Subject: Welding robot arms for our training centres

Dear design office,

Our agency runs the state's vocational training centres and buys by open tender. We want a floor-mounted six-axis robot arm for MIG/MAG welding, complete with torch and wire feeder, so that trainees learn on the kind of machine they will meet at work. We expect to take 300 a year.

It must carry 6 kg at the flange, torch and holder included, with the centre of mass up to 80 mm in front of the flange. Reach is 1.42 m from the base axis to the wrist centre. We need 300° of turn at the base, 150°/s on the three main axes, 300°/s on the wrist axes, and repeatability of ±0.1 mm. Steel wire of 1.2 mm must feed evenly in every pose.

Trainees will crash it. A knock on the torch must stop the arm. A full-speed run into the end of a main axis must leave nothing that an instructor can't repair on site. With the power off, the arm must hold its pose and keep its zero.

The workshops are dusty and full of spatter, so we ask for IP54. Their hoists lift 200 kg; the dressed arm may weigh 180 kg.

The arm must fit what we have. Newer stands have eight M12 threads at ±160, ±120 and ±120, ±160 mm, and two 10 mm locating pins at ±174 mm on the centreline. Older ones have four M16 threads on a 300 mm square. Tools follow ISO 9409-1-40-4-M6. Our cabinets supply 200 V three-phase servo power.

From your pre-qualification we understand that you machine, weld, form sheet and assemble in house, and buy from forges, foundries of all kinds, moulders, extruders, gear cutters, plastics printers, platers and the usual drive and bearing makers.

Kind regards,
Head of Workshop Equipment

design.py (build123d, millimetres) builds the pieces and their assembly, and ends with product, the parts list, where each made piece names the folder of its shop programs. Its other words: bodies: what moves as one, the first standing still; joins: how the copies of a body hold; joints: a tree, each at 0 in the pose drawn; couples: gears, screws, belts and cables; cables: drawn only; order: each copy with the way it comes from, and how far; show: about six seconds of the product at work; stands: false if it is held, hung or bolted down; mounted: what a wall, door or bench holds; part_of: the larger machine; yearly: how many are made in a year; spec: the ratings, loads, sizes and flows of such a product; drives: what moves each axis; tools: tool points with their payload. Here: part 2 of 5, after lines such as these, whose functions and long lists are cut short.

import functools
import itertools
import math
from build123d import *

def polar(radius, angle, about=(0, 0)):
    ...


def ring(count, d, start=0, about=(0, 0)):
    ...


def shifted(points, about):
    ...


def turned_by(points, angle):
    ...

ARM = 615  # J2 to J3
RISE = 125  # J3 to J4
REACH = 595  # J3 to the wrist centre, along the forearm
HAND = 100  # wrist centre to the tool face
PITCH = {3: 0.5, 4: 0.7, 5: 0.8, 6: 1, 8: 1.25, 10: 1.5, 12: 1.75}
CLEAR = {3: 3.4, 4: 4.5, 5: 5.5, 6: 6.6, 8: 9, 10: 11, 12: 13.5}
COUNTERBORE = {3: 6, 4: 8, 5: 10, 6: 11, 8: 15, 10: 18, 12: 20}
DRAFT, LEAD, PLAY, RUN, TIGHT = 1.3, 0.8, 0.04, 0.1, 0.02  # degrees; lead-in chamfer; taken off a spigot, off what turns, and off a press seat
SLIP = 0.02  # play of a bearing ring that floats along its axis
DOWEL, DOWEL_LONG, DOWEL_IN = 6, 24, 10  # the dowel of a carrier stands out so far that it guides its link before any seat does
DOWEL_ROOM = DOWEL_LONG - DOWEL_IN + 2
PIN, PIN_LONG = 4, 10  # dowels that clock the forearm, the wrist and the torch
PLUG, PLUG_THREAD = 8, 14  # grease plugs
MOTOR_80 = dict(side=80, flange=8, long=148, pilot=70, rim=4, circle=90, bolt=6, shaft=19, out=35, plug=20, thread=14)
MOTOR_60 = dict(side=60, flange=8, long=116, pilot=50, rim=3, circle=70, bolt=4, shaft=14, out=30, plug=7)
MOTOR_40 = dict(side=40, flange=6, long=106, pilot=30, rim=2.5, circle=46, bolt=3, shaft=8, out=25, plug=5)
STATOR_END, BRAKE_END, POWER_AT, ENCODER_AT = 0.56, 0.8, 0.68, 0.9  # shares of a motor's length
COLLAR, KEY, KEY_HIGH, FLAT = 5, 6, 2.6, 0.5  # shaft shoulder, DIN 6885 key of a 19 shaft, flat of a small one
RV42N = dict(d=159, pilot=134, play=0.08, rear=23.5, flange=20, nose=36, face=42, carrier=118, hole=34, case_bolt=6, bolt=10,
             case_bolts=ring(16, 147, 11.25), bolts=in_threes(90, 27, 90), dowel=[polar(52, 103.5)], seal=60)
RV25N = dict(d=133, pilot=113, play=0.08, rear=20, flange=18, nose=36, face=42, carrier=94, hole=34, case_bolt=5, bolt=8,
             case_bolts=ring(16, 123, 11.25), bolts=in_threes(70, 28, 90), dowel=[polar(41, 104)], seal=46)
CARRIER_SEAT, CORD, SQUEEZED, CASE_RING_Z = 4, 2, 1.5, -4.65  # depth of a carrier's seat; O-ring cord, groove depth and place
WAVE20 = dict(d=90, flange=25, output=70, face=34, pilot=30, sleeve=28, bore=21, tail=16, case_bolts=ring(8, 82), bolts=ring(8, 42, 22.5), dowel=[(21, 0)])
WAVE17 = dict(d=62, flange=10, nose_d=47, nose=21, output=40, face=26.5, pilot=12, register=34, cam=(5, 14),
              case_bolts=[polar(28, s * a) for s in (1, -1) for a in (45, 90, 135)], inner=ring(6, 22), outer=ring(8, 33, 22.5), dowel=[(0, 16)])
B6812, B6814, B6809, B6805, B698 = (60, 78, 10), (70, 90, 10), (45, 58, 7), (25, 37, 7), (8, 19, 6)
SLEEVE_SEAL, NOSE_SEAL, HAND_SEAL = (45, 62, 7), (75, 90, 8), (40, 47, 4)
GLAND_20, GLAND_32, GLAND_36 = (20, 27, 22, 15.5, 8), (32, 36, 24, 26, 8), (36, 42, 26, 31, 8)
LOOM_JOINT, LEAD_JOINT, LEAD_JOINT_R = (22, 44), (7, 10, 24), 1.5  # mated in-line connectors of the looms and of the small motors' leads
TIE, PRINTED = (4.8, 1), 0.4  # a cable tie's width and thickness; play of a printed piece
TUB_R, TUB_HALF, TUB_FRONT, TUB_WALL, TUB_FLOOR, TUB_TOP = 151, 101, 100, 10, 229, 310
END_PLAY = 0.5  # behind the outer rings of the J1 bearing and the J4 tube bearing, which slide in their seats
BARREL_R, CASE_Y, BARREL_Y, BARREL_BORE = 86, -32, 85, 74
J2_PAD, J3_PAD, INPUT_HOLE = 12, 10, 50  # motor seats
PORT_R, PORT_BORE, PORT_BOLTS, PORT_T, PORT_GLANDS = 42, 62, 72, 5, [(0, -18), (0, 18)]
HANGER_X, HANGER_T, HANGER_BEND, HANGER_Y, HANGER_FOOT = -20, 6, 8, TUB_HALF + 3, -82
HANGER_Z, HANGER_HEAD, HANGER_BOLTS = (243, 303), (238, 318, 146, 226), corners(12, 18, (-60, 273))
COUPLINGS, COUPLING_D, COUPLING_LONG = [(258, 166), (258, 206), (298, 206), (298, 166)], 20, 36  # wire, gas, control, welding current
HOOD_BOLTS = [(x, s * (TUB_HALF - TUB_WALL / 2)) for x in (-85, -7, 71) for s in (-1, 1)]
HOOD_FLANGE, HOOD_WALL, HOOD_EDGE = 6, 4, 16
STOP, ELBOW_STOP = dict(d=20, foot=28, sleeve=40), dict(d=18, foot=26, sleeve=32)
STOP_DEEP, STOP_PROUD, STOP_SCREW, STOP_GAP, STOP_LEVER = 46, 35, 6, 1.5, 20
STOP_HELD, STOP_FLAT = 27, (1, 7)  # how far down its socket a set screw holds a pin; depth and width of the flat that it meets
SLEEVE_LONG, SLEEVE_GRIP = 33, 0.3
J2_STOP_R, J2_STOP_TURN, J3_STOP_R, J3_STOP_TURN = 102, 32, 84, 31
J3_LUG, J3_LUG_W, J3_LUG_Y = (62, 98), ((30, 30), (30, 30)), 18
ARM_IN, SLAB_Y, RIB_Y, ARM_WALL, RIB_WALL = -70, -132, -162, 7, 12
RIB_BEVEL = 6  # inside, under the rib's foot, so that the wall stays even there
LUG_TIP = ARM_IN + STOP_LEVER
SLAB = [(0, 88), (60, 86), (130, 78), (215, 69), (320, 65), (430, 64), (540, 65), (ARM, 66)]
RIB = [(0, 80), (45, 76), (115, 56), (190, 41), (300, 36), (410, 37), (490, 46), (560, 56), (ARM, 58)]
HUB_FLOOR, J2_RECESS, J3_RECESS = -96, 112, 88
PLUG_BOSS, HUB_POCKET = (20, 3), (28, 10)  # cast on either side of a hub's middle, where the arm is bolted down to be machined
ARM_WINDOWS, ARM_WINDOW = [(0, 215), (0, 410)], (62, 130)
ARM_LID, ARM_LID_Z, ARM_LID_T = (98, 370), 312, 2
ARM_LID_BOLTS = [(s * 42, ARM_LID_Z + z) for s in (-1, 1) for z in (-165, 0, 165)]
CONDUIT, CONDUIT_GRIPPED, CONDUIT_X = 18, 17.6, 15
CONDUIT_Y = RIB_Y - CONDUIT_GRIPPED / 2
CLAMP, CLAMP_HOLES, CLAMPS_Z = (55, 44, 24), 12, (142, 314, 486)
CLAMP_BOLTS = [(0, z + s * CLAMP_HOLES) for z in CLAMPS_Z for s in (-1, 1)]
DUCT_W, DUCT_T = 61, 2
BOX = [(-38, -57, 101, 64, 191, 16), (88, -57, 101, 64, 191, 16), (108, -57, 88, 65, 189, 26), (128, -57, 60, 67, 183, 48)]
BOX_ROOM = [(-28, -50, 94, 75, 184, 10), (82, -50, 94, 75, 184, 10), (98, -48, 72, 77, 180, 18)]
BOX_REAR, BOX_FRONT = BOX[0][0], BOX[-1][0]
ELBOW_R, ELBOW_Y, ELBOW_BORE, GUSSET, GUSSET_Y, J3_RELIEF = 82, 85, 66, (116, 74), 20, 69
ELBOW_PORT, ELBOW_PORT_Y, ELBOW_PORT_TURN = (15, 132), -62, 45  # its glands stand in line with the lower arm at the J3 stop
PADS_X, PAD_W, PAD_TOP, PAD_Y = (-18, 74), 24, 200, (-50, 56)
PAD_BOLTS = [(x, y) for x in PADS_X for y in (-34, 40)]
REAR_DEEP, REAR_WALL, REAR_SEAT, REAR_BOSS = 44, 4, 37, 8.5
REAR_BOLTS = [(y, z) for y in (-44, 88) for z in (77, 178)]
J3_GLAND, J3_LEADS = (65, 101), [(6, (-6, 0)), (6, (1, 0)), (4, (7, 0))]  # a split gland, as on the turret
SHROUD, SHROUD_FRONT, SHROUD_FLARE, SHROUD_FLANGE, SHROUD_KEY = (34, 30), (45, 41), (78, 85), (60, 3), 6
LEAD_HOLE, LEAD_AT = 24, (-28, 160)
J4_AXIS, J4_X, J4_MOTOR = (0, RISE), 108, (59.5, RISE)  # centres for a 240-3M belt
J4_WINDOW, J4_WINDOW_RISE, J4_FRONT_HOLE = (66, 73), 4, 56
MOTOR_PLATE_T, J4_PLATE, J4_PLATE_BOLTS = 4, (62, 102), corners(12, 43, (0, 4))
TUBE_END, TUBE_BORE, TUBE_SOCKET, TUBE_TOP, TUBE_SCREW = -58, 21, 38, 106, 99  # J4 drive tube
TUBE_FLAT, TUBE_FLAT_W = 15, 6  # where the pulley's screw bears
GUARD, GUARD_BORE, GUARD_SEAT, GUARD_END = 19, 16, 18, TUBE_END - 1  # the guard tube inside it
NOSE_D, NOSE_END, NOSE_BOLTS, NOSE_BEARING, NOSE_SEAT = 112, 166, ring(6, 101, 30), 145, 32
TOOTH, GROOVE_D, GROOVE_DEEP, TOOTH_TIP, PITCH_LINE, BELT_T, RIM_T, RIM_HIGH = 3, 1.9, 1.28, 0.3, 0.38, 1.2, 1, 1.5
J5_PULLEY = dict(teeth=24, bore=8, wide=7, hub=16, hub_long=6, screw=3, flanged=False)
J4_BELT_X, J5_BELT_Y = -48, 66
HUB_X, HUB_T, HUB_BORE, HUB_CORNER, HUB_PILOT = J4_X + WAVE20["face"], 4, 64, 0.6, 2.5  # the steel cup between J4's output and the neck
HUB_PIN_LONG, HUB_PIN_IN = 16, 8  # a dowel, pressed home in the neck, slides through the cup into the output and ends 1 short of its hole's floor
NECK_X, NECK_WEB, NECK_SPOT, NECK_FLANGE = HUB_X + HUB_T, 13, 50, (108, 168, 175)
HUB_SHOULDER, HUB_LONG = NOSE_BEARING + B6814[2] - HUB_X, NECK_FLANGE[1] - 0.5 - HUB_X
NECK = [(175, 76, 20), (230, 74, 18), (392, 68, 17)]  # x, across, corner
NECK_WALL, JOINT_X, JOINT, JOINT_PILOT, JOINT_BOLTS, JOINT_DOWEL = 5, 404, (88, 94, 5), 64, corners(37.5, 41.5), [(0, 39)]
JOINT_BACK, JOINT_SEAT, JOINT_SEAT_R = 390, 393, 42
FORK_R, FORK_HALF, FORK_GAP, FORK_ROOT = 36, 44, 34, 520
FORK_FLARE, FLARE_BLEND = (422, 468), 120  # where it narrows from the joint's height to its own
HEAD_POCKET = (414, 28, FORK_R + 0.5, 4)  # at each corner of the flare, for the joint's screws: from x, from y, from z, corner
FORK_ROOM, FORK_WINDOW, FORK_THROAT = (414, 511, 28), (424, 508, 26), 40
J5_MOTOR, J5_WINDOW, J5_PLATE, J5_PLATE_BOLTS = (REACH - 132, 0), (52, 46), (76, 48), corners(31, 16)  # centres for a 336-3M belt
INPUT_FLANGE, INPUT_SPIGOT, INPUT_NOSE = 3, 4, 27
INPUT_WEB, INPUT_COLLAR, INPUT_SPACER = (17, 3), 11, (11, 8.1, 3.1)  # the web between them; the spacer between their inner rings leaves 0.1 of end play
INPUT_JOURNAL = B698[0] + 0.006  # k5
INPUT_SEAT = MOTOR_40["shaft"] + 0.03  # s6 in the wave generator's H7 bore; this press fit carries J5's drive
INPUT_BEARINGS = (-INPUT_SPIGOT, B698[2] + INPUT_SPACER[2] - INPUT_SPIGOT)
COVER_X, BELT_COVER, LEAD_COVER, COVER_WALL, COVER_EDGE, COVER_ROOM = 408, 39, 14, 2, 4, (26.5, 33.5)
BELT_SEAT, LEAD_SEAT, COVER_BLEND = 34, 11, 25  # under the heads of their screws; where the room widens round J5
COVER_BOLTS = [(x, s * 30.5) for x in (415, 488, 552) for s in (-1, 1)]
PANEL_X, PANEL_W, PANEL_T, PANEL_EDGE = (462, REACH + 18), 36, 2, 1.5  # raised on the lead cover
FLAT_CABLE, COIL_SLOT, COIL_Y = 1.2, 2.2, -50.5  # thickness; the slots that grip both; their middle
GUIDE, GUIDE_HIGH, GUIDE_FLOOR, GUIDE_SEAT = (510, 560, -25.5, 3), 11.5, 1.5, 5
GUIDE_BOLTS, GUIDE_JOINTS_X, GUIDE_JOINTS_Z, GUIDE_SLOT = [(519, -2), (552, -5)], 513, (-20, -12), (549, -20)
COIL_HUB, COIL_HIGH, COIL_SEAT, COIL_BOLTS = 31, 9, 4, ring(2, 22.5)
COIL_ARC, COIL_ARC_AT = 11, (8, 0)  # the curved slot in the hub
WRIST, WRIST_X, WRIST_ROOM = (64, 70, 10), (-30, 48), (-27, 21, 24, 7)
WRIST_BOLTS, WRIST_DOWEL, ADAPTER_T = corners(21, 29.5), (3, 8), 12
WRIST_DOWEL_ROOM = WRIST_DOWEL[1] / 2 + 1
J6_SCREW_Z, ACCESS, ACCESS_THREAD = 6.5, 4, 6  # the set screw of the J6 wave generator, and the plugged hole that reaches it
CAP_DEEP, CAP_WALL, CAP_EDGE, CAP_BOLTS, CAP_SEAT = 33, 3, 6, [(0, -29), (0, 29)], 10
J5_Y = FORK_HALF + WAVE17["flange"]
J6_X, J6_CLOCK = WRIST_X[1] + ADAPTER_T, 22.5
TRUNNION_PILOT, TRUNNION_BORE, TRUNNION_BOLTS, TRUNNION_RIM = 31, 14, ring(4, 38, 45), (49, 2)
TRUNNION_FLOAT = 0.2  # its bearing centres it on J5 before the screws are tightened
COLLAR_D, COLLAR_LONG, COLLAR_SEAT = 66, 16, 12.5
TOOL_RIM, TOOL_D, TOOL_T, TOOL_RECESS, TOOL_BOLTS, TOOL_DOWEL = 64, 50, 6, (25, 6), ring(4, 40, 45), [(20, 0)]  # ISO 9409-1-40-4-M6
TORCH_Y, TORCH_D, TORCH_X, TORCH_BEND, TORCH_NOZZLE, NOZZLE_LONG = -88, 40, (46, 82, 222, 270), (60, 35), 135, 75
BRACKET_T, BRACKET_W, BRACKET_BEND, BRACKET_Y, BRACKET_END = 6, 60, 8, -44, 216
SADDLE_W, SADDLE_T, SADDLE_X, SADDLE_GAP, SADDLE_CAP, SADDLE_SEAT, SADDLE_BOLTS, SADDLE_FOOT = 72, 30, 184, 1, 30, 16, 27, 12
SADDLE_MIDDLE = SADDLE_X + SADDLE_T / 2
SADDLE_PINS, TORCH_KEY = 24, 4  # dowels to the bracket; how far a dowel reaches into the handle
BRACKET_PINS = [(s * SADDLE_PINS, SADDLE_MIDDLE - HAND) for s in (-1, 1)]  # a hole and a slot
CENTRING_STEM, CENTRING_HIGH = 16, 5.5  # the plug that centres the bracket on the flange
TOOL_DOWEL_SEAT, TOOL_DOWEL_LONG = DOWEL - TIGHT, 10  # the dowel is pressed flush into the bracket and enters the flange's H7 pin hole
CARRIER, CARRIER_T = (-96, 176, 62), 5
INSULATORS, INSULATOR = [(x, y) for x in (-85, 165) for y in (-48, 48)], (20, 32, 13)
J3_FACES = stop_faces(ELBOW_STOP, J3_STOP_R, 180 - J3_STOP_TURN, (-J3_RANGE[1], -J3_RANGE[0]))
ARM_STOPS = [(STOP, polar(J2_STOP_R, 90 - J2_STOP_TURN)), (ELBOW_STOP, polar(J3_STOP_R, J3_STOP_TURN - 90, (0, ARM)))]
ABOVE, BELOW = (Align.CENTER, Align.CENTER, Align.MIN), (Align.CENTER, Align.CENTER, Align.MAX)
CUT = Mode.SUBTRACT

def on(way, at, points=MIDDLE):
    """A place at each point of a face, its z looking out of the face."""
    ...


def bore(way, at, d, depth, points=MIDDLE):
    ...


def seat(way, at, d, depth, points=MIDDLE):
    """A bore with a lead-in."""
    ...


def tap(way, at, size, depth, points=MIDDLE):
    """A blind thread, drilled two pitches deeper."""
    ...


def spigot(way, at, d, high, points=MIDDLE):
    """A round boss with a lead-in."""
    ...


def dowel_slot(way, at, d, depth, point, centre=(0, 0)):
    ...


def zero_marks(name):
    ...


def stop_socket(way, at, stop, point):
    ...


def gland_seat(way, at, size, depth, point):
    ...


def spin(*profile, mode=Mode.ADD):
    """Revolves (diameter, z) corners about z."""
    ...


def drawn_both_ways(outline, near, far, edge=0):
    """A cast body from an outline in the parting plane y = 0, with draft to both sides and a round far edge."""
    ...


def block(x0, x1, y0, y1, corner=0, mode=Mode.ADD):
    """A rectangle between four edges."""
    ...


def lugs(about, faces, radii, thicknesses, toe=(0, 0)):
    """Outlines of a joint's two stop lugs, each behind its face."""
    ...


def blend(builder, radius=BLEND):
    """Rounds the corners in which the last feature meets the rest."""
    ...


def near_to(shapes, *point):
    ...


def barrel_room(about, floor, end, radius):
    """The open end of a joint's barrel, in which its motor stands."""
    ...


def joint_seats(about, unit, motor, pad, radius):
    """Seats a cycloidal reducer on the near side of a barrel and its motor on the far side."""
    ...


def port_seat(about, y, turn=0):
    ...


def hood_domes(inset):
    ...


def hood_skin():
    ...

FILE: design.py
def make_hood():
    with BuildPart() as part:
        add(hood_skin())
        add(hood_domes(HOOD_WALL), mode=CUT)
        bore("+Z", TUB_TOP + HOOD_FLANGE, CLEAR[5], HOOD_FLANGE, HOOD_BOLTS)
        bore("+Z", TUB_TOP + HOOD_FLANGE, COUNTERBORE[5] + 2, 1, HOOD_BOLTS)
    return part.part


def make_port_cover():
    """Takes the two conduit glands, on the turret and on the elbow."""
    d, pilot = 2 * PORT_R - 2, PORT_BORE - 0.2
    with BuildPart() as part:
        spin((0, -3), (pilot - 1, -3), (pilot, -2.5), (pilot, 0), (d, 0), (d, PORT_T - 1.5), (d - 3, PORT_T), (0, PORT_T))
        bore("+Z", PORT_T, GLAND_20[0], PORT_T + 3, PORT_GLANDS)
        bore("+Z", PORT_T, CLEAR[4], PORT_T, ring(4, PORT_BOLTS, 45))
    return part.part


def stop_pin(d, foot, **_):
    """With z = 0 at its socket's mouth; the set screw on its flat, toward x, only keeps it in."""
    rim, (deep, wide) = foot - PLAY, STOP_FLAT
    with BuildPart() as part:
        spin((0, -STOP_DEEP), (rim - 1, -STOP_DEEP), (rim, 0.5 - STOP_DEEP), (rim, -3), (d, 0), (d, STOP_PROUD - 1), (d - 2, STOP_PROUD), (0, STOP_PROUD))
        with Locations((foot / 2 - deep, 0, -STOP_HELD)):
            Box(d, d, wide, align=(Align.MIN, Align.CENTER, Align.CENTER), mode=CUT)
    return part.part


def make_stop_pin():
    return stop_pin(**STOP)


def make_elbow_stop_pin():
    return stop_pin(**ELBOW_STOP)


def hanger_web():
    """The lead bracket's web, on y and z; its head hangs outside the J1 stop and above the connector box."""
    (low, high), (inner, outer, bottom, top) = HANGER_Z, HANGER_HEAD
    with BuildSketch() as web:
        Polygon((HANGER_Y, low), (inner, low), (inner, bottom), (outer, bottom), (outer, top), (inner, high), (HANGER_Y, high), align=None)
        fillet([v for v in web.vertices() if v.X > HANGER_Y], 12)
        with Locations(*COUPLINGS):
            Circle(COUPLING_D / 2 + 0.25, mode=CUT)
    return web.sketch


def make_lead_bracket():
    """Holds the couplings of the welding leads. It turns with the turret, so that the leads keep their distance from the conduits."""
    x, y, t, (low, high) = HANGER_X, HANGER_Y, HANGER_T, HANGER_Z
    with BuildPart() as part:
        extrude(Plane.YZ.offset(x - t) * hanger_web(), amount=t)
        with BuildSketch(Plane.XY.offset(low)):
            block(x - t, x, y, y + t + HANGER_BEND)
        extrude(amount=high - low, mode=CUT)
        with BuildSketch(Plane.XY.offset(low)) as foot:
            Polygon((HANGER_FOOT, y), (x, y), (x, y + 3 * t), (x - t, y + 3 * t), (x - t, y + t), (HANGER_FOOT, y + t), align=None)
            fillet(near_to(foot.vertices(), x, y), HANGER_BEND + t)
            fillet(near_to(foot.vertices(), x - t, y + t), HANGER_BEND)
        extrude(amount=high - low)
        bore("+Y", y + t, CLEAR[6], t, HANGER_BOLTS)
    return part.part


# ---------------------------------------------------------------- lower arm

def arm_outline(rows, y, inset=0):
    """Round at both joints and waisted between them."""
    low, high = rows[0][1] - inset, rows[-1][1] - inset
    with BuildSketch(Plane.XZ.offset(-y)) as outline:
        with BuildLine():
            ThreePointArc((-low, 0), (0, -low), (low, 0))
            Spline([(half - inset, z) for z, half in rows], tangents=[(0, 1), (0, 1)])
            ThreePointArc((high, ARM), (0, ARM + high), (-high, ARM))
            Spline([(inset - half, z) for z, half in rows[::-1]], tangents=[(0, -1), (0, -1)])
        make_face()
    return outline.sketch


def arm_layer(rows, y0, y1, inset, edge):
    with BuildPart() as layer:
        loft([arm_outline(rows, y0, inset), arm_outline(rows, y1, inset + (y0 - y1) * math.tan(math.radians(3)))], ruled=True)
        fillet(layer.faces().sort_by(Axis.Y)[0].edges(), edge)
    return layer.part


@functools.cache
def arm_skin():
    with BuildPart() as part:
        add(arm_layer(SLAB, ARM_IN, SLAB_Y, 0, 7))
        add(arm_layer(RIB, SLAB_Y + 12, RIB_Y, 1, 5))
        blend(part)
        for z, d in ((0, J2_RECESS), (ARM, J3_RECESS)):
            with BuildPart(mode=CUT) as recess:
                with Locations(*on("-Y", HUB_FLOOR - 3, [(0, z)])):
                    Cone(d / 2 + 1, d / 2 + 4, HUB_FLOOR - RIB_Y, align=ABOVE)
    return part.part


@functools.cache
def arm_room():
    with BuildPart() as room:
        add(arm_layer(SLAB, ARM_IN - ARM_WALL - 1, SLAB_Y + ARM_WALL, ARM_WALL + 0.5, 4))
        fillet(room.faces().sort_by(Axis.Y)[-1].edges(), 4)
        add(arm_layer(RIB, SLAB_Y + 15, RIB_Y + RIB_WALL, ARM_WALL + 1, 4))
        ledge, inset = SLAB_Y + ARM_WALL + 1, ARM_WALL + 2.5
        loft([arm_outline(RIB, ledge, inset - RIB_BEVEL - 1), arm_outline(RIB, ledge - RIB_BEVEL - 1, inset)], ruled=True)
        with BuildSketch(Plane.XZ):
            block(-90, 90, 45, ARM - 40)
            with Locations((0, 0)):
                Circle(J2_RECESS / 2 + 14, mode=CUT)
            with Locations((0, ARM)):
                Circle(J3_RECESS / 2 + 14, mode=CUT)
            for hub, (stop, point) in zip(((0, 0), (0, ARM)), ARM_STOPS):
                SlotCenterPoint(hub, point, stop["foot"] + 18, mode=CUT)
                block(point[0], 90, *sorted((hub[1], point[1])), mode=CUT)
        extrude(amount=-RIB_Y, mode=Mode.INTERSECT)
        with BuildSketch(Plane.XZ.offset(-ARM_IN - 1)):
            with Locations(*ARM_WINDOWS):
                SlotOverall(ARM_WINDOW[1], ARM_WINDOW[0], rotation=90)
        extrude(amount=ARM_WALL + 5)
        with Locations(*on("+Y", ARM_IN - HUB_POCKET[1], [(0, 0), (0, ARM)])):
            Cylinder(HUB_POCKET[0] / 2, HUB_POCKET[1] + 1, align=ABOVE)
    return room.part


def make_lower_arm():
    face = ARM_IN - CARRIER_SEAT
    with BuildPart() as part:
        add(arm_skin())
        add(arm_room(), mode=CUT)
        for about, unit, d in (((0, 0), RV42N, J2_RECESS), ((0, ARM), RV25N, J3_RECESS)):
            seat("+Y", ARM_IN, unit["carrier"], CARRIER_SEAT, [about])
            bore("-Y", HUB_FLOOR - 4, d, 4, [about])
            with Locations(*on("-Y", HUB_FLOOR, [about])):
                Cylinder(PLUG_BOSS[0] / 2, PLUG_BOSS[1], align=ABOVE)
            bore("+Y", face, CLEAR[unit["bolt"]], face - HUB_FLOOR, shifted(unit["bolts"], about))
            dowel_slot("+Y", face, DOWEL, DOWEL_ROOM, *shifted(unit["dowel"], about), about)
            bore("+Y", face, PLUG, face - HUB_FLOOR + PLUG_BOSS[1], [about])
        for stop, point in ARM_STOPS:
            stop_socket("+Y", ARM_IN, stop, point)
            bore("+X", SLAB[0][1], STOP_SCREW, SLAB[0][1] - point[0], [(ARM_IN - STOP_HELD, point[1])])
        bore("+Y", ARM_IN, 4, ARM_WALL + 1, ARM_LID_BOLTS)
        bore("-Y", RIB_Y, 5, RIB_WALL, CLAMP_BOLTS)
        zero_marks("Lower arm")
    return part.part


def make_arm_lid():
    """Closes the core windows on the arm's inner face."""
    with BuildPart() as part:
        with BuildSketch():
            RectangleRounded(*ARM_LID, 16)
        extrude(amount=ARM_LID_T)
        bore("+Z", ARM_LID_T, CLEAR[4], ARM_LID_T, shifted(ARM_LID_BOLTS, (0, -ARM_LID_Z)))
    return part.part


def make_conduit_clamp():
    wide, long, high = CLAMP
    with BuildPart() as part:
        with BuildSketch(Plane.XZ) as section:
            block(-wide / 2, wide / 2, 0, high)
            chamfer(section.vertices().group_by(Axis.Y)[-1], 2)
            with Locations((-CONDUIT_X, 0), (CONDUIT_X, 0)):
                SlotCenterToCenter(2 * (RIB_Y - CONDUIT_Y), CONDUIT_GRIPPED, rotation=90, mode=CUT)
        extrude(amount=long / 2, both=True)
        bore("+Z", high, CLEAR[5], high, [(0, -CLAMP_HOLES), (0, CLAMP_HOLES)])
    return part.part


def make_conduit_duct():
    """The channel over the conduits, between the end clamps."""
    half, t, leg = DUCT_W / 2, DUCT_T, CLAMP[2] - 2
    with BuildPart() as part:
        with BuildSketch(Plane.XZ) as section:
            block(-half, half, -leg, t)
            fillet(section.vertices().group_by(Axis.Y)[-1], 2 * t)
            with BuildSketch(mode=CUT) as inside:
                block(t - half, half - t, -leg - 1, 0)
                fillet(inside.vertices().group_by(Axis.Y)[-1], t)
        extrude(amount=(CLAMPS_Z[2] - CLAMPS_Z[0]) / 2 - 2, both=True)
        bore("+Z", t, CLEAR[5], t, shifted(CLAMP_BOLTS[1:-1], (0, -CLAMPS_Z[1])))
    return part.part


# ---------------------------------------------------------------- elbow

def box_section(x, near, far, bottom, top, corner):
    """Across the forearm, with draft to both sides of y = 0."""
    slope = math.tan(math.radians(DRAFT))
    with BuildSketch(Plane.YZ.offset(x)) as section:
        Polygon((near, bottom - near * slope), (0, bottom), (far, bottom + far * slope),
                (far, top - far * slope), (0, top), (near, top + near * slope), align=None)
        fillet([v for v in section.vertices() if abs(v.X) > 1], corner)
    return section.sketch


@functools.cache
def elbow_skin():
    with BuildPart() as part:
        loft([box_section(*row) for row in BOX], ruled=True)
        with BuildSketch(Plane.XZ, mode=Mode.PRIVATE) as barrel:
            Circle(ELBOW_R)
        add(drawn_both_ways(barrel.sketch, CASE_Y, ELBOW_Y, 5))
        with BuildSketch(Plane.XZ, mode=Mode.PRIVATE) as gusset:
            Polygon(polar(ELBOW_R - 2, -26), GUSSET, (GUSSET[0] - 4, GUSSET[1] + 12), (BOX_REAR + 4, GUSSET[1] + 12), (BOX_REAR + 4, 40), align=None)
        add(drawn_both_ways(gusset.sketch, CASE_Y, GUSSET_Y))
        blend(part, 4)
        with BuildSketch(Plane.XZ, mode=Mode.PRIVATE) as web:  # fills the wedge between barrel and box
            block(ELBOW_R / 2 - 10, ELBOW_R - 18, ELBOW_R / 2, GUSSET[1] - 2)
        add(drawn_both_ways(web.sketch, CASE_Y + 2, ELBOW_Y - 7))
        with BuildSketch(Plane.XZ, mode=Mode.PRIVATE) as stops:
            add(Plane.XZ.to_local_coords(lugs((0, 0), J3_FACES, J3_LUG, J3_LUG_W)))
            block(-2 * ELBOW_R, 0, BOX[0][3] - 2, PAD_TOP, mode=CUT)  # under the rear cover
        for lug in stops.sketch.faces():
            add(drawn_both_ways(lug, LUG_TIP, J3_LUG_Y))
        for x in PADS_X:
            with BuildSketch(Plane.XZ, mode=Mode.PRIVATE) as pad:
                block(x - PAD_W / 2, x + PAD_W / 2, BOX[0][4] - 12, PAD_TOP + 3.5)
            add(drawn_both_ways(pad.sketch, *PAD_Y))
        with Locations(*on("-Y", BOX[0][1] + 5, [ELBOW_PORT])):
            Cone(PORT_R + 2, PORT_R, BOX[0][1] + 5 - ELBOW_PORT_Y, align=ABOVE)
        blend(part, 4)
    return part.part


@functools.cache
def elbow_room():
    """Holds the J4 motor; open to the rear, the front and the conduits."""
    with BuildPart() as room:
        loft([box_section(*row) for row in BOX_ROOM], ruled=True)
        with Locations(*on("+X", BOX_REAR, REAR_BOLTS)):
            Cylinder(8, 17, align=ABOVE, mode=CUT)
        with BuildSketch(Plane.YZ.offset(BOX_REAR - 6)):
            with Locations((J4_MOTOR[0], RISE + J4_WINDOW_RISE)):
                RectangleRounded(*J4_WINDOW, 4)
        extrude(amount=20)
        with Locations(*on("+X", BOX_ROOM[-1][0] - 2, [J4_AXIS])):
            Cylinder(J4_FRONT_HOLE / 2, BOX_FRONT - BOX_ROOM[-1][0] + 8, align=ABOVE)
        with Locations(*on("-Y", BOX_ROOM[0][1] + 4, [ELBOW_PORT])):
            Cylinder(PORT_BORE / 2 - 3, BOX_ROOM[0][1] + 10 - ELBOW_PORT_Y, align=ABOVE)
    return room.part


def make_elbow_housing():
    wall = BOX_ROOM[0][0] - BOX_REAR
    with BuildPart() as part:
        add(elbow_skin())
        add([elbow_room(), barrel_room((0, 0), J3_PAD, BOX[0][2], ELBOW_BORE)], mode=CUT)
        split(bisect_by=Plane.XY.offset(PAD_TOP), keep=Keep.BOTTOM)
        with BuildSketch(Plane.XZ):
            block(-ELBOW_R, BOX_REAR, BOX[0][3], PAD_TOP)
        extrude(amount=ELBOW_Y + 1, both=True, mode=CUT)
        bore("-Y", CASE_Y - 30, 2 * J3_RELIEF, 30)
        # A groove under the barrel, along which the J3 stop's sleeve and then its pin come out
        bore("-Y", CASE_Y, ELBOW_STOP["sleeve"] + 2, SLEEVE_LONG, [(0, -J3_STOP_R)])
        bore("-Y", CASE_Y, ELBOW_STOP["foot"], STOP_DEEP, [(0, -J3_STOP_R)])
        joint_seats((0, 0), RV25N, MOTOR_80, J3_PAD, ELBOW_BORE)
        port_seat(ELBOW_PORT, ELBOW_PORT_Y, ELBOW_PORT_TURN)
        gland_seat("+Y", BOX[0][2], GLAND_32, 10, J3_GLAND)
        # J4: the reducer's seat in front; at the rear the drive tube's bearing floats, so the reducer alone locates the tube along x
        seat("+X", BOX_FRONT, WAVE20["d"], BOX_FRONT - J4_X, [J4_AXIS])
        bore("+X", J4_X, 3, J4_X - BOX_ROOM[-1][0], shifted(WAVE20["case_bolts"], J4_AXIS))
        bore("+X", J4_X, *SHROUD_FLANGE, [J4_AXIS])
        bore("+X", J4_X, SHROUD_KEY, SHROUD_FLANGE[1], [polar(SHROUD_FLANGE[0] / 2, 90, J4_AXIS)])
        tap("+X", BOX_FRONT, 4, 10, shifted(NOSE_BOLTS, J4_AXIS))
        seat("-X", BOX_REAR, B6805[1] + SLIP, B6805[2] + END_PLAY, [J4_AXIS])
        bore("-X", BOX_REAR, B6805[1] - 4, wall, [J4_AXIS])
        bore("-X", BOX_REAR, LEAD_HOLE, wall, [LEAD_AT])
        bore("-X", BOX_REAR, 5, wall, shifted(J4_PLATE_BOLTS, J4_MOTOR))
        tap("-X", BOX_REAR, 4, 10, REAR_BOLTS)
        tap("+Z", PAD_TOP, 6, 11, PAD_BOLTS)
        zero_marks("Elbow housing")
    return part.part


def rear_cover_body(inset):
    """The rear cover's outside or, with an inset, its room; z runs back from the elbow's rear face."""
    _, near, far, bottom, top, corner = BOX[0]
    start = -1 if inset else 0
    with BuildPart() as body:
        with BuildSketch(Plane.XY.offset(start)):
            block(-far + inset, -near - inset, bottom + 1 + inset, top - 1 - inset, corner - inset)
        extrude(amount=REAR_DEEP - inset - start, taper=DRAFT)
        fillet(body.faces().sort_by(Axis.Z)[-1].edges(), 7 - inset)
        if inset:
            with BuildSketch(Plane.XY.offset(REAR_DEEP)):
                with Locations(*[(-y - math.copysign(10, y), z + math.copysign(10, z - RISE)) for y, z in REAR_BOLTS]):
                    RectangleRounded(20 + 2 * REAR_BOSS, 20 + 2 * REAR_BOSS, REAR_BOSS)
            extrude(amount=-REAR_DEEP - 2, taper=DRAFT, mode=CUT)
    return body.part


def make_rear_cover():
    bolts = [(-y, z) for y, z in REAR_BOLTS]
    with BuildPart() as part:
        add(rear_cover_body(0))
        add(rear_cover_body(REAR_WALL), mode=CUT)
        bore("+Z", REAR_DEEP, CLEAR[4], REAR_DEEP, bolts)
        bore("+Z", REAR_DEEP, COUNTERBORE[4], REAR_DEEP - REAR_SEAT, bolts)
    return part.part


def motor_plate(size, corner, motor, bolts, slot):
    """Carries a motor by its pilot, and slides along x to tension the belt."""
    with BuildPart() as part:
        with BuildSketch() as plate:
            Rectangle(*size[:2])
            chamfer(plate.vertices(), corner)
            with Locations((0, -size[2])):
                Circle(motor["pilot"] / 2 + 0.15, mode=CUT)
                with Locations(*ring(4, motor["circle"], 45)):
                    Circle(motor["bolt"] / 2, mode=CUT)
                with Locations(*bolts):
                    SlotCenterToCenter(3, CLEAR[slot], mode=CUT)
        extrude(amount=MOTOR_PLATE_T)
    return part.part


def make_j4_motor_plate():
    return motor_plate((*J4_PLATE, J4_WINDOW_RISE), 17, MOTOR_60, J4_PLATE_BOLTS, 5)


def make_j5_motor_plate():
    return motor_plate((*J5_PLATE, 0), 3, MOTOR_40, J5_PLATE_BOLTS, 4)


def make_drive_tube():
    """From the J4 pulley to the reducer's input, with a k5 journal; z runs forward from its rear end."""
    d, long, journal = B6805[0], TUBE_TOP - TUBE_END, BOX_REAR - TUBE_END
    shoulder, socket = BOX_REAR + B6805[2] - TUBE_END, J4_X - WAVE20["tail"] - TUBE_END
    with BuildPart() as part:
        spin((TUBE_BORE + 0.6, 0), (d - 1, 0), (d - TIGHT, 0.5), (d - TIGHT, journal - 1), (d + TIGHT / 2, journal), (d + TIGHT / 2, shoulder), (d + 3, shoulder),
             (d + 3, socket - 10), (TUBE_SOCKET, socket - 5), (TUBE_SOCKET, long), (WAVE20["sleeve"] + 1, long), (WAVE20["sleeve"], long - 0.5),
             (WAVE20["sleeve"], socket), (TUBE_BORE, socket), (TUBE_BORE, 0.3))
        with Locations((0, d / 2 - FLAT, TUBE_FLAT)):
            Box(d, d, TUBE_FLAT_W, align=(Align.CENTER, Align.MIN, Align.CENTER), mode=CUT)
        bore("+X", TUBE_SOCKET / 2, 4, TUBE_SOCKET / 2, [(0, TUBE_SCREW - TUBE_END)])
    return part.part


def make_tube_shroud():
    """Keeps every lead in the elbow off the drive tube. Its tail sits in the rear wall and its flange behind the J4 reducer; z is the elbow's x."""
    (d, hole), (front_d, front_hole), (start, end), (flange, deep) = SHROUD, SHROUD_FRONT, SHROUD_FLARE, SHROUD_FLANGE
    wall, rear, tail, top = BOX_ROOM[0][0] + 1, BOX_REAR + B6805[2] + 0.5, B6805[1] - 4 - PRINTED, J4_X - PRINTED / 2
    with BuildPart() as part:
        spin((hole, rear), (tail - 0.6, rear), (tail, rear + 0.5), (tail, wall), (d, wall + 1), (d, start - 1), (front_d, end - 1), (front_d, J4_X - deep),
             (flange - PRINTED, J4_X - deep), (flange - PRINTED, top), (front_hole + 2, top), (front_hole, top - 1), (front_hole, end), (hole, start))
        with Locations((0, flange / 2, top)):
            Cylinder((SHROUD_KEY - PRINTED) / 2, top - J4_X + deep, align=BELOW)
    return part.part


def make_guard_tube():
    """Keeps the wrist leads off the drive tube, which turns round it with 1 of air. It is pressed into the neck up to its shoulder."""
    shoulder, long, press = NECK_X - GUARD_END, NECK_X + NECK_WEB - GUARD_END, GUARD_SEAT + 2 * TIGHT
    with BuildPart() as part:
        spin((GUARD_BORE + 0.6, 0), (GUARD - 1.6, 0), (GUARD, 0.8), (GUARD, shoulder), (press, shoulder), (press, long - 1), (press - 0.6, long),
             (GUARD_BORE + 0.8, long), (GUARD_BORE, long - 1.5), (GUARD_BORE, 0.3))
    return part.part


def make_nose_hub():
    """A hardened cup that the neck's screws clamp on J4's output, with a k5 journal for the nose bearing and a ground track for the seal; z = 0 on the output."""
    journal, track, pilot, hole = B6814[0] + TIGHT, NOSE_SEAL[0], WAVE20["pilot"] - PLAY, WAVE20["bore"]
    shoulder, long = HUB_SHOULDER, HUB_LONG
    with BuildPart() as part:
        spin((hole, -HUB_PILOT), (pilot - 1, -HUB_PILOT), (pilot, 0.5 - HUB_PILOT), (pilot, 0), (journal - 2 * LEAD, 0), (journal, LEAD), (journal, shoulder),
             (track, shoulder), (track, long - 2), (track - 2, long), (HUB_BORE + 2 * LEAD, long), (HUB_BORE, long - LEAD),
             (HUB_BORE, HUB_T + HUB_CORNER), (HUB_BORE - 2 * HUB_CORNER, HUB_T), (hole, HUB_T))
        bore("+Z", HUB_T, CLEAR[4], HUB_T, WAVE20["bolts"])
        bore("+Z", HUB_T, PIN + RUN, HUB_T, WAVE20["dowel"])
    return part.part


def make_nose_ring():
    """One bore centres it on the J4 reducer, lets the nose bearing's outer ring slide, and holds the seal; z runs forward from the elbow's front face."""
    d, long = B6814[1] + SLIP, NOSE_END - BOX_FRONT
    with BuildPart() as part:
        spin((d + 2 * LEAD, 0), (NOSE_D, 0), (NOSE_D, long - 1), (NOSE_D - 2, long), (d + 1, long), (d, long - 0.5), (d, LEAD))
        bore("+Z", long, CLEAR[4], long, NOSE_BOLTS)
        bore("+Z", long, COUNTERBORE[4] - 0.5, long - NOSE_SEAT, NOSE_BOLTS)
        zero_marks("Nose ring")
    return part.part

# ---------------------------------------------------------------- forearm

def square_section(x, wide, high, corner):
    """Across the forearm, with draft above and below z = 0."""
    lean = high / 2 * math.tan(math.radians(DRAFT))
    with BuildSketch(Plane.YZ.offset(x)) as section:
        Polygon((wide / 2, 0), (wide / 2 - lean, high / 2), (lean - wide / 2, high / 2),
                (-wide / 2, 0), (lean - wide / 2, -high / 2), (wide / 2 - lean, -high / 2), align=None)
        fillet([v for v in section.vertices() if abs(v.Y) > 1], corner)
    return section.sketch


@functools.cache
def neck_skin():
    d, x0, x1 = NECK_FLANGE
    with BuildPart() as part:
        loft([square_section(x, a, a, r) for x, a, r in NECK], ruled=True)
        extrude(square_section(JOINT_SEAT, *JOINT), amount=JOINT_X - JOINT_SEAT, dir=(1, 0, 0))
        with Locations(*on("+X", JOINT_BACK)):
            Cylinder(JOINT_SEAT_R, JOINT_SEAT - JOINT_BACK, align=ABOVE)
        with Locations(*on("-X", JOINT_BACK)):
            Cone(JOINT_SEAT_R, NECK[-1][1] / 2 - 2, 12, align=ABOVE)
        with Locations(*on("+X", x0)):
            Cylinder(d / 2, x1 - x0, align=ABOVE)
        with Locations(*on("+X", x1)):
            Cone(d / 2, NECK[0][1] / 2 - 2, 5, align=ABOVE)
        spigot("-X", x0, HUB_BORE - PLAY, x0 - NECK_X)
    return part.part


@functools.cache
def neck_room():
    inside = [(x, a - 2 * NECK_WALL, r - NECK_WALL) for x, a, r in NECK]
    rows = [(NECK_X + NECK_WEB + 2, 52, 25), (NECK_FLANGE[1] + 4, 54, 26), (NECK[0][0] + 18, *inside[0][1:]), inside[1], (inside[2][0] - 10, *inside[2][1:]), (JOINT_X - 8, 57, 27), (JOINT_X + 6, 57, 27)]
    with BuildPart() as room:
        loft([square_section(x, a, a, r) for x, a, r in rows], ruled=True)
    return room.part


def make_forearm_neck():
    with BuildPart() as part:
        add(neck_skin())
        add(neck_room(), mode=CUT)
        seat("+X", JOINT_X, JOINT_PILOT, 4)
        bore("+X", NECK_X + NECK_WEB + 3, NECK_SPOT, 3)
        bore("+X", NECK_X + NECK_WEB, GUARD_SEAT, NECK_WEB + 3)
        bore("+X", NECK_X + NECK_WEB, CLEAR[4], NECK_WEB, WAVE20["bolts"])
        bore("-X", NECK_X, PIN, HUB_PIN_IN, WAVE20["dowel"])
        bore("+X", JOINT_X, 5, JOINT_X - JOINT_SEAT, JOINT_BOLTS)
        bore("+X", JOINT_X, PIN, PIN_LONG / 2 + 1, JOINT_DOWEL)
        zero_marks("Forearm neck")
    return part.part


def fork_outline():
    """The fork from its side: it flares toward the neck and ends round about J5."""
    line = [(JOINT_X, JOINT[1] / 2), (FORK_FLARE[0], JOINT[1] / 2), (FORK_FLARE[1], FORK_R), (REACH, FORK_R)]
    with BuildSketch(Plane.XZ.offset(FORK_HALF)) as outline:
        with BuildLine():
            Polyline(*[(x, -z) for x, z in line[::-1]], *line)
            ThreePointArc(line[-1], (REACH + FORK_R, 0), (REACH, -FORK_R))
        make_face()
        fillet([v for v in outline.vertices() if JOINT_X < v.X < REACH - 1], FLARE_BLEND)
    return outline.sketch


@functools.cache
def fork_skin():
    with BuildPart() as part:
        extrude(fork_outline(), amount=2 * FORK_HALF, dir=(0, 1, 0))
        with BuildSketch(mode=Mode.PRIVATE) as gap:
            block(FORK_ROOT, REACH + 2 * FORK_R, -FORK_GAP, FORK_GAP, 10)
        extrude(gap.sketch, amount=JOINT[1] / 2, both=True, taper=-DRAFT, mode=CUT)
        spigot("-X", JOINT_X, JOINT_PILOT - RUN, 3)
    return part.part


@functools.cache
def fork_room():
    """Holds the J5 motor; open to both covers and to the neck."""
    (x0, x1, half), (w0, w1, window) = FORK_ROOM, FORK_WINDOW
    with BuildPart() as room:
        with BuildSketch(Plane.XZ.offset(-FORK_GAP - 2)):
            block(x0, x1, -half, half, 8)
        extrude(amount=2 * FORK_GAP + 2)
        with BuildSketch(Plane.XZ):
            block(w0, w1, -window, window, 8)
        extrude(amount=FORK_HALF + 6)
        with BuildSketch(Plane.XZ):
            with Locations(J5_MOTOR):
                RectangleRounded(*J5_WINDOW, 4)
        extrude(amount=-FORK_HALF - 6)
        with Locations(*on("-X", x0 + 2)):
            Cylinder(FORK_THROAT / 2, x0 - JOINT_X + 12, align=ABOVE)
    return room.part


def make_forearm_fork():
    arm, wrist, (head_x, head_y, head_z, corner) = FORK_HALF - FORK_GAP, (REACH, 0), HEAD_POCKET
    with BuildPart() as part:
        add(fork_skin())
        add(fork_room(), mode=CUT)
        seat("+Y", FORK_HALF, WAVE17["nose_d"], arm, [wrist])
        bore("+Y", FORK_HALF, 3, arm, shifted(WAVE17["case_bolts"], wrist))
        bore("+Y", FORK_HALF, 4, arm - 2, shifted(J5_PLATE_BOLTS, J5_MOTOR))
        seat("-Y", -FORK_HALF, B6809[1] + SLIP, arm, [wrist])  # the bearing floats in it; the reducer alone locates the wrist along y
        tap("+Y", FORK_HALF, 3, 7, COVER_BOLTS)
        tap("-Y", -FORK_HALF, 3, 6, COVER_BOLTS + GUIDE_BOLTS)
        for side in (-1, 1):
            with BuildSketch(Plane.XY.offset(side * head_z)):
                block(head_x, FORK_ROOT, head_y, 2 * FORK_HALF, corner)
                mirror(about=Plane.XZ)
            extrude(amount=side * FORK_R, mode=CUT)
        bore("-X", JOINT_X, CLEAR[5], head_x - JOINT_X, JOINT_BOLTS)
        bore("-X", JOINT_X, PIN, PIN_LONG / 2 + 2, JOINT_DOWEL)
        zero_marks("Forearm fork")
    return part.part


def fork_cover(deep, under_head):
    """A dished side cover on z = 0."""
    half, radius = COVER_ROOM
    with BuildPart() as part:
        with BuildSketch() as outline:
            block(COVER_X, REACH, -FORK_R, FORK_R)
            fillet(outline.vertices().group_by(Axis.X)[0], 8)
            with Locations((REACH, 0)):
                Circle(FORK_R)
        extrude(amount=deep)
        fillet(part.faces().sort_by(Axis.Z)[-1].edges(), COVER_EDGE)
        with BuildSketch() as room:
            block(FORK_WINDOW[0] - 2, REACH, -half, half, 7)
            with Locations((REACH, 0)):
                Circle(radius)
            fillet([v for v in room.vertices() if REACH - radius < v.X < REACH], COVER_BLEND)
        extrude(amount=deep - COVER_WALL, mode=CUT)
        bore("+Z", deep, CLEAR[3], deep, COVER_BOLTS)
        bore("+Z", deep, COUNTERBORE[3], deep - under_head, COVER_BOLTS)
    return part.part


def make_belt_cover():
    return fork_cover(BELT_COVER, BELT_SEAT)


def make_lead_cover():
    with BuildPart() as part:
        add(fork_cover(LEAD_COVER, LEAD_SEAT))
        with BuildSketch(Plane.XY.offset(LEAD_COVER)):
            with Locations((sum(PANEL_X) / 2, 0)):
                SlotOverall(PANEL_X[1] - PANEL_X[0], PANEL_W)
        extrude(amount=PANEL_T)
        fillet(part.faces().sort_by(Axis.Z)[-1].edges(), PANEL_EDGE)
    return part.part


def make_input_housing():
    """Closes the J5 reducer's rear, under its case screws, and holds the input shaft's two bearings; z = 0 on the case."""
    d, pilot, (web, web_t), low = B698[1] + SLIP, WAVE17["register"] - PLAY, INPUT_WEB, -INPUT_SPIGOT
    first, second, top = low + B698[2], low + B698[2] + web_t, low + 2 * B698[2] + web_t
    with BuildPart() as part:
        spin((d + 1, low), (pilot - 1, low), (pilot, low + 0.5), (pilot, 0), (WAVE17["d"], 0), (WAVE17["d"], INPUT_FLANGE), (INPUT_NOSE + 4, INPUT_FLANGE),
             (INPUT_NOSE, INPUT_FLANGE + 2), (INPUT_NOSE, top), (d + 1, top), (d, top - 0.5), (d, second), (web, second), (web, first), (d, first), (d, low + 0.5))
        bore("+Z", INPUT_FLANGE, CLEAR[3], INPUT_FLANGE, WAVE17["case_bolts"])
    return part.part


def make_input_shaft():
    """J5's, pressed into the wave generator up to its collar, with k5 journals and a flat for the pulley's screw; z = 0 on the reducer's case."""
    d, (cam_start, cam_end), collar = B698[0], WAVE17["cam"], INPUT_BEARINGS[0]
    low, journal, top = 0.5 - cam_end, INPUT_BEARINGS[1] + B698[2], J5_BELT_Y - J5_Y + J5_PULLEY["wide"] + RIM_T + J5_PULLEY["hub_long"]
    with BuildPart() as part:
        spin((0, low), (d - 1, low), (INPUT_SEAT, low + 0.5), (INPUT_SEAT, -cam_start), (INPUT_COLLAR, -cam_start), (INPUT_COLLAR, collar), (INPUT_JOURNAL, collar),
             (INPUT_JOURNAL, journal), (d - TIGHT, journal + 0.5), (d - TIGHT, top - 0.5), (d - 1, top), (0, top))
        with Locations((d / 2 - FLAT, 0, top)):
            Box(d, d, J5_PULLEY["hub_long"], align=(Align.MIN, Align.CENTER, Align.MAX), mode=CUT)
    return part.part


def make_coil_guide():
    """Lies on the fork under the lead cover, cradles the two J6 connectors and grips the outer end of the coil."""
    (thick, _, long), (slot_x, slot_z), (low, high), x = LEAD_JOINT, GUIDE_SLOT, GUIDE_JOINTS_Z, GUIDE_JOINTS_X
    with BuildPart() as part:
        with BuildSketch():
            block(*GUIDE, 2)
        extrude(amount=GUIDE_HIGH)
        with BuildSketch(Plane.XY.offset(GUIDE_FLOOR)):
            block(x - PRINTED / 2, x + long + PRINTED / 2, low - (thick + PRINTED) / 2, high + (thick + PRINTED) / 2)
            for z in GUIDE_JOINTS_Z:
                block(GUIDE[0], x, z - 2.5, z + 2.5)
            Polygon((x + long, low - 2), (slot_x, slot_z - COIL_SLOT / 2), (GUIDE[1] - 4, slot_z - COIL_SLOT / 2), (GUIDE[1], slot_z - COIL_SLOT), (GUIDE[1], slot_z + COIL_SLOT),
                    (GUIDE[1] - 4, slot_z + COIL_SLOT / 2), (slot_x, slot_z + COIL_SLOT / 2), (slot_x - 6, high + 1), (x + long, high + 2), align=None)
        extrude(amount=GUIDE_HIGH, mode=CUT)
        bore("+Z", GUIDE_HIGH, CLEAR[3], GUIDE_HIGH, GUIDE_BOLTS)
        bore("+Z", GUIDE_HIGH, COUNTERBORE[3] + PRINTED, GUIDE_HIGH - GUIDE_SEAT, GUIDE_BOLTS)
    return part.part


# ---------------------------------------------------------------- wrist

def make_wrist_body():
    """Holds the J6 motor, with x along J6 and y along J5."""
    (wide, high, corner), (x0, x1), (near, far, half, inside) = WRIST, WRIST_X, WRIST_ROOM
    face = J5_Y - WAVE17["face"]
    with BuildPart() as part:
        with BuildSketch(Plane.YZ.offset(x0)):
            RectangleRounded(wide, high, corner)
            with BuildSketch(mode=CUT):
                block(near, far, -half, half, inside)
        extrude(amount=x1 - x0)
        bore("+X", x1, WRIST_DOWEL[0], WRIST_DOWEL_ROOM, CAP_BOLTS)
        tap("+X", x1, 4, 13, WRIST_BOLTS)
        tap("-X", x0, 3, 8, CAP_BOLTS)
        seat("+Y", wide / 2, WAVE17["output"], wide / 2 - face)
        bore("+Y", face, CLEAR[4], face - far, WAVE17["inner"])
        bore("+Y", face, PIN, face - far, WAVE17["dowel"])
        bore("-Y", far, TRUNNION_PILOT - 0.5, 2.5)
        seat("-Y", -wide / 2, TRUNNION_PILOT, wide / 2 + near)
        bore("-Y", -wide / 2, 3, wide / 2 + near, TRUNNION_BOLTS)
        zero_marks("Wrist body")
    return part.part


def make_wrist_cap():
    (wide, high, corner), (near, far, half, inside) = WRIST, WRIST_ROOM
    with BuildPart() as part:
        with BuildSketch():
            RectangleRounded(wide, high, corner)
        extrude(amount=CAP_DEEP)
        fillet(part.faces().sort_by(Axis.Z)[-1].edges(), CAP_EDGE)
        with BuildSketch():
            block(near - 1, -near + 1, -half, half, inside)
        extrude(amount=CAP_DEEP - CAP_WALL, mode=CUT)
        bore("+Z", CAP_DEEP, CLEAR[3], CAP_DEEP, CAP_BOLTS)
        bore("+Z", CAP_DEEP, COUNTERBORE[3], CAP_DEEP - CAP_SEAT, CAP_BOLTS)
    return part.part


def make_trunnion():
    """The wrist's hollow pivot on the near side, with a k5 journal and z = 0 on the wrist body."""
    pilot, long, (rim, rim_t) = TRUNNION_PILOT - TRUNNION_FLOAT, FORK_HALF - WRIST[0] / 2, TRUNNION_RIM
    with BuildPart() as part:
        spin((TRUNNION_BORE + 3, -3), (pilot - 1, -3), (pilot, -2.5), (pilot, 0), (B6809[0] - 1, 0), (B6809[0] + TIGHT / 2, 0.5), (B6809[0] + TIGHT / 2, long),
             (rim, long), (rim, long + rim_t), (TRUNNION_BORE + 2, long + rim_t), (TRUNNION_BORE, long + rim_t - 1), (TRUNNION_BORE, -1.5))
        bore("+Z", long + rim_t, CLEAR[3], long + rim_t, TRUNNION_BOLTS)
        bore("+Z", long + rim_t, COUNTERBORE[3], rim_t + 1, TRUNNION_BOLTS)
        tap("+Z", long + rim_t, 3, 8, COIL_BOLTS)
    return part.part


def make_coil_hub():
    """On the trunnion's end. The coil winds on it, and its curved slot grips the inner end."""
    with BuildPart() as part:
        with BuildSketch() as plan:
            Circle(COIL_HUB / 2)
            Circle(TRUNNION_BORE / 2, mode=CUT)
            SlotArc(CenterArc(COIL_ARC_AT, COIL_ARC, 0, 180, mode=Mode.PRIVATE), COIL_SLOT, mode=CUT)
            heel, *lips = sorted([v for v in plan.vertices() if v.Y > 1], key=lambda v: -v.X)
            fillet(lips, 0.6)
            fillet(heel, COIL_ARC - 3)
        extrude(amount=COIL_HIGH)
        bore("+Z", COIL_HIGH, CLEAR[3], COIL_HIGH, COIL_BOLTS)
        bore("+Z", COIL_HIGH, COUNTERBORE[3], COIL_HIGH - COIL_SEAT, COIL_BOLTS)
    return part.part


def make_motor_adapter():
    """Between the J6 motor and its reducer, with z = 0 on the wrist body's front."""
    t, motor = ADAPTER_T, MOTOR_40
    with BuildPart() as part:
        with BuildSketch():
            RectangleRounded(*WRIST)
        extrude(amount=t)
        Cylinder((WAVE17["register"] - PLAY) / 2, t + 1.5, align=ABOVE)
        seat("-Z", 0, motor["pilot"], motor["rim"] + 0.5)
        bore("-Z", 0, WRIST_DOWEL[0], WRIST_DOWEL_ROOM, CAP_BOLTS[:1])
        dowel_slot("-Z", 0, WRIST_DOWEL[0], WRIST_DOWEL_ROOM, CAP_BOLTS[1], CAP_BOLTS[0])
        bore("+Z", t + 2, 17, t + 2)
        bore("-X", -WRIST[0] / 2, ACCESS, ACCESS_THREAD, [(0, J6_SCREW_Z)])
        bore("-X", -WRIST[0] / 2, ACCESS - PITCH[ACCESS], WRIST[0] / 2, [(0, J6_SCREW_Z)])
        bore("+Z", t, CLEAR[4], t, WRIST_BOLTS)
        bore("+Z", t, COUNTERBORE[4] - 0.5, 4.5, WRIST_BOLTS)
        bore("+Z", t, motor["bolt"], t, ring(4, motor["circle"], 45))
        bore("+Z", t, 3, t, turned_by(WAVE17["case_bolts"], J6_CLOCK))
    return part.part


def make_hand_collar():
    """Covers the J6 reducer and holds its outer seal."""
    d, long = WAVE17["nose_d"], COLLAR_LONG
    with BuildPart() as part:
        spin((d + 1, 0), (COLLAR_D, 0), (COLLAR_D, long - 1), (COLLAR_D - 2, long), (d + 1, long), (d, long - 0.5), (d, 0.5))
        bore("+Z", long, CLEAR[3], long, WAVE17["case_bolts"])
        bore("+Z", long, COUNTERBORE[3], long - COLLAR_SEAT, WAVE17["case_bolts"])
        zero_marks("Hand collar")
    return part.part


def make_tool_flange():
    """ISO 9409-1-40-4-M6, with z = 0 on the tool face."""
    back, pilot, (recess, deep) = J6_X + WAVE17["face"] - HAND, WAVE17["pilot"] - PLAY, TOOL_RECESS
    with BuildPart() as part:
        spin((0, back - 1.5), (pilot - 1, back - 1.5), (pilot, back - 1), (pilot, back), (TOOL_RIM, back), (TOOL_RIM, -TOOL_T - 1), (TOOL_RIM - 2, -TOOL_T),
             (TOOL_D, -TOOL_T), (TOOL_D, -0.8), (TOOL_D - 1.6, 0), (recess + 2 * LEAD, 0), (recess, -LEAD), (recess, -deep), (0, -deep))
        bore("+Z", 0, CLEAR[3], -back, WAVE17["outer"])
        bore("+Z", 0, COUNTERBORE[3], 4, WAVE17["outer"])
        bore("+Z", 0, 6, -back, TOOL_BOLTS)
        bore("+Z", 0, DOWEL, 8, TOOL_DOWEL)
        bore("+Z", 0, PIN, -back, WAVE17["dowel"])
        zero_marks("Tool flange")
    return part.part


# ---------------------------------------------------------------- torch holder and feeder mount

def make_torch_bracket():
    """An angle from the tool face down beside the torch; z runs out of the tool face."""
    t, half, long = BRACKET_T, BRACKET_W / 2, BRACKET_END - HAND
    with BuildPart() as part:
        with BuildSketch(Plane.XZ) as side:
            Polygon((0, 0), (0, t), (BRACKET_Y, t), (BRACKET_Y, long), (BRACKET_Y - t, long), (BRACKET_Y - t, 0), align=None)
            fillet(near_to(side.vertices(), BRACKET_Y - t, 0), t + BRACKET_BEND)
            fillet(near_to(side.vertices(), BRACKET_Y, t), BRACKET_BEND)
        extrude(amount=half, both=True)
        Cylinder(half, t, align=ABOVE)
        bore("+Z", t, CLEAR[6], t, TOOL_BOLTS)
        bore("+Z", t, TOOL_DOWEL_SEAT, t, TOOL_DOWEL)
        bore("+Z", t, CENTRING_STEM, t)
        bore("+X", BRACKET_Y, CLEAR[6], t, [(s * SADDLE_FOOT, SADDLE_MIDDLE - HAND) for s in (-1, 1)])
        bore("+X", BRACKET_Y, PIN, t, BRACKET_PINS[:1])
        dowel_slot("+X", BRACKET_Y, PIN, t, BRACKET_PINS[1], BRACKET_PINS[0])
    return part.part


def make_centring_plug():
    """Pressed into the bracket, it enters the flange's ISO 9409-1 recess ahead of the dowel; z = 0 on the tool face."""
    d, stem, top = TOOL_RECESS[0] - SLIP, CENTRING_STEM + 2 * TIGHT, BRACKET_T - 0.5
    with BuildPart() as part:
        spin((0, -CENTRING_HIGH), (d - 2 * LEAD, -CENTRING_HIGH), (d, LEAD - CENTRING_HIGH), (d, 0), (stem, 0), (stem, top - 0.5), (stem - 1, top), (0, top))
    return part.part


def saddle_half(deep):
    with BuildSketch() as half:
        block(-SADDLE_W / 2, SADDLE_W / 2, SADDLE_GAP / 2, deep)
        fillet(half.vertices().group_by(Axis.Y)[-1], 3)
        Circle(TORCH_D / 2, mode=CUT)
    return half.sketch


def make_torch_saddle():
    """With its cap it squeezes the torch's insulated handle; a dowel in its seat keys the handle against turning and sliding."""
    deep = BRACKET_Y - BRACKET_T - TORCH_Y
    with BuildPart() as part:
        extrude(saddle_half(deep), amount=SADDLE_T)
        tap("+Y", deep, 6, 16, [(s * SADDLE_FOOT, SADDLE_T / 2) for s in (-1, 1)])
        tap("-Y", SADDLE_GAP / 2, 6, 17, [(s * SADDLE_BOLTS, SADDLE_T / 2) for s in (-1, 1)])
        bore("+Y", deep, PIN, PIN_LONG / 2 + 1, [(s * SADDLE_PINS, SADDLE_T / 2) for s in (-1, 1)])
        bore("+Y", deep, PIN, deep, [(0, SADDLE_T / 2)])
    return part.part


def make_torch_cap():
    with BuildPart() as part:
        extrude(saddle_half(SADDLE_CAP), amount=SADDLE_T)
        bolts = [(s * SADDLE_BOLTS, SADDLE_T / 2) for s in (-1, 1)]
        bore("+Y", SADDLE_CAP, CLEAR[6], SADDLE_CAP, bolts)
        bore("+Y", SADDLE_CAP, COUNTERBORE[6], SADDLE_CAP - SADDLE_SEAT, bolts)
    return part.part


def make_feeder_plate():
    x0, x1, half = CARRIER
    with BuildPart() as part:
        with BuildSketch():
            block(x0, x1, -half, half, 10)
            block(PADS_X[0] + 20, PADS_X[1] - 20, 26 - half, half - 26, 12, CUT)
        extrude(amount=CARRIER_T)
        bore("+Z", CARRIER_T, CLEAR[6], CARRIER_T, PAD_BOLTS + INSULATORS)
    return part.part


# ---------------------------------------------------------------- bought: servo motors, z along the shaft from the mounting face

def motor_body(motor, z0, z1):
    """Square, with its corners relieved for the screws."""
    side = motor["side"]
    with BuildSketch(Plane.XY.offset(z0)) as section:
        Rectangle(side, side)
        chamfer(section.vertices(), side * 0.31)
    extrude(section.sketch, amount=z1 - z0)


def motor_plug(motor, share, start):
    """Toward x: a large motor's keyed socket, or the outlet of a small motor's moulded-in lead."""
    side, high = motor["side"], motor["plug"]
    with Locations(*on("+X", start, [(0, -share * motor["long"])])):
        if side > 60:
            Cylinder(side * 0.12, side / 2 + high - start, align=ABOVE)
        else:
            Box(side * 0.35, side * 0.18, side / 2 + high - start, align=ABOVE)


def motor_stator(motor):
    side, end = motor["side"], -STATOR_END * motor["long"]
    with BuildPart() as part:
        with BuildSketch() as flange:
            Rectangle(side, side)
            chamfer(flange.vertices(), side * 0.06)
        extrude(amount=-motor["flange"])
        motor_body(motor, end, -motor["flange"])
        spigot("+Z", 0, motor["pilot"] - PLAY, motor["rim"])
        bore("+Z", -motor["flange"] - 4, side * 0.55 + 1, -end - motor["flange"] - 10)
        bore("+Z", motor["rim"], motor_journal(motor), motor["long"])
        bore("+Z", 0, CLEAR[motor["bolt"]], motor["flange"], ring(4, motor["circle"], 45))
    return part.part


def motor_journal(motor):
    return motor["shaft"] + (6 if motor["side"] > 60 else 1)


def motor_rotor(motor):
    """Shaft and magnets; a large shaft has its key and an M6 end thread, a small one a flat, toward x."""
    d, out, long, large = motor["shaft"], motor["out"], motor["long"], motor["side"] > 60
    journal, magnets, first, last = motor_journal(motor) - RUN, motor["side"] * 0.55, -motor["flange"] - 4.1, 6.1 - STATOR_END * long
    collar = COLLAR if large else motor["rim"]
    with BuildPart() as part:
        spin((0, out), (d - 1, out), (d, out - 0.5), (d, collar), (journal, collar), (journal, first), (magnets, first), (magnets, last),
             (journal, last), (journal, -ENCODER_AT * long), (0, -ENCODER_AT * long))
        if large:
            with Locations((0, 0, collar + 3)):
                Box(d / 2 + KEY_HIGH, KEY, out - collar - 6, align=(Align.MIN, Align.CENTER, Align.MIN))
            bore("+Z", out, 6, 16)
        else:
            with Locations((d / 2 - FLAT, 0, collar + 2)):
                Box(d, d, out, align=(Align.MIN, Align.CENTER, Align.MIN), mode=CUT)
    return part.part


def motor_brake(motor):
    with BuildPart() as part:
        motor_body(motor, -BRAKE_END * motor["long"], -STATOR_END * motor["long"])
        motor_plug(motor, POWER_AT, motor["side"] / 2 - 2)
        bore("+Z", 0, motor_journal(motor) + 0.5, motor["long"])
    return part.part


def motor_encoder(motor):
    d, start = max(motor["side"] * 0.64, 32), -BRAKE_END * motor["long"]
    with BuildPart() as part:
        with Locations((0, 0, start)):
            Cylinder(d / 2, motor["long"] + start, align=BELOW)
        fillet(part.faces().sort_by(Axis.Z)[0].edges(), d * 0.06)
        motor_plug(motor, ENCODER_AT, d / 2 - 4)
        bore("+Z", start, motor_journal(motor) + 0.5, ENCODER_AT * motor["long"] + start + 1)
    return part.part


# ---------------------------------------------------------------- bought: reducers, z toward the output

def cycloid_case(unit):
    """Pin ring with the outer races of the main bearings."""
    pilot, rear, nose, race = unit["pilot"] - unit["play"], -unit["rear"], unit["nose"], unit["carrier"]
    outside, root, low, high = max(pilot, race + 10), unit["pilot"] - 2 * SQUEEZED, CASE_RING_Z - 1.35, CASE_RING_Z + 1.35
    with BuildPart() as part:
        spin((race - 12, rear), (pilot - 1, rear), (pilot, rear + 0.5), (pilot, low), (root, low), (root, high), (pilot, high),
             (pilot, 0), (unit["d"], 0), (unit["d"], unit["flange"]), (outside, unit["flange"]), (outside, nose), (race, nose),
             (race, nose - 14), (race - 24, nose - 14), (race - 24, rear + 14), (race - 12, rear + 14))
        bore("+Z", unit["flange"], CLEAR[unit["case_bolt"]], unit["flange"], unit["case_bolts"])
    return part.part


def cycloid_carrier(unit):
    """Output flange, with the cranks and cycloid discs in its waist."""
    d, face, rear, step, hole = unit["carrier"] - RUN, unit["face"], 0.5 - unit["rear"], unit["nose"] - 13.9, unit["hole"]
    inside = [(hole, face), (hole, rear)] if "hollow" not in unit else [(hole, face), (hole, 40), (hole + 8, 40), (hole + 8, 25), (unit["hollow"], 25), (unit["hollow"], rear)]
    with BuildPart() as part:
        spin(*inside, (d - 12, rear), (d - 12, rear + 13.4), (d - 25, rear + 13.4), (d - 25, step), (d, step), (d, face - 0.5), (d - 1, face))
        ring_d = unit["seal"]
        spin((ring_d - 0.6, face), (ring_d - 0.6, face - SQUEEZED), (ring_d + 4.6, face - SQUEEZED), (ring_d + 4.6, face), mode=CUT)
        bore("+Z", face, unit["bolt"], 17, unit["bolts"])
        bore("+Z", face, DOWEL, DOWEL_IN, unit["dowel"])
    return part.part
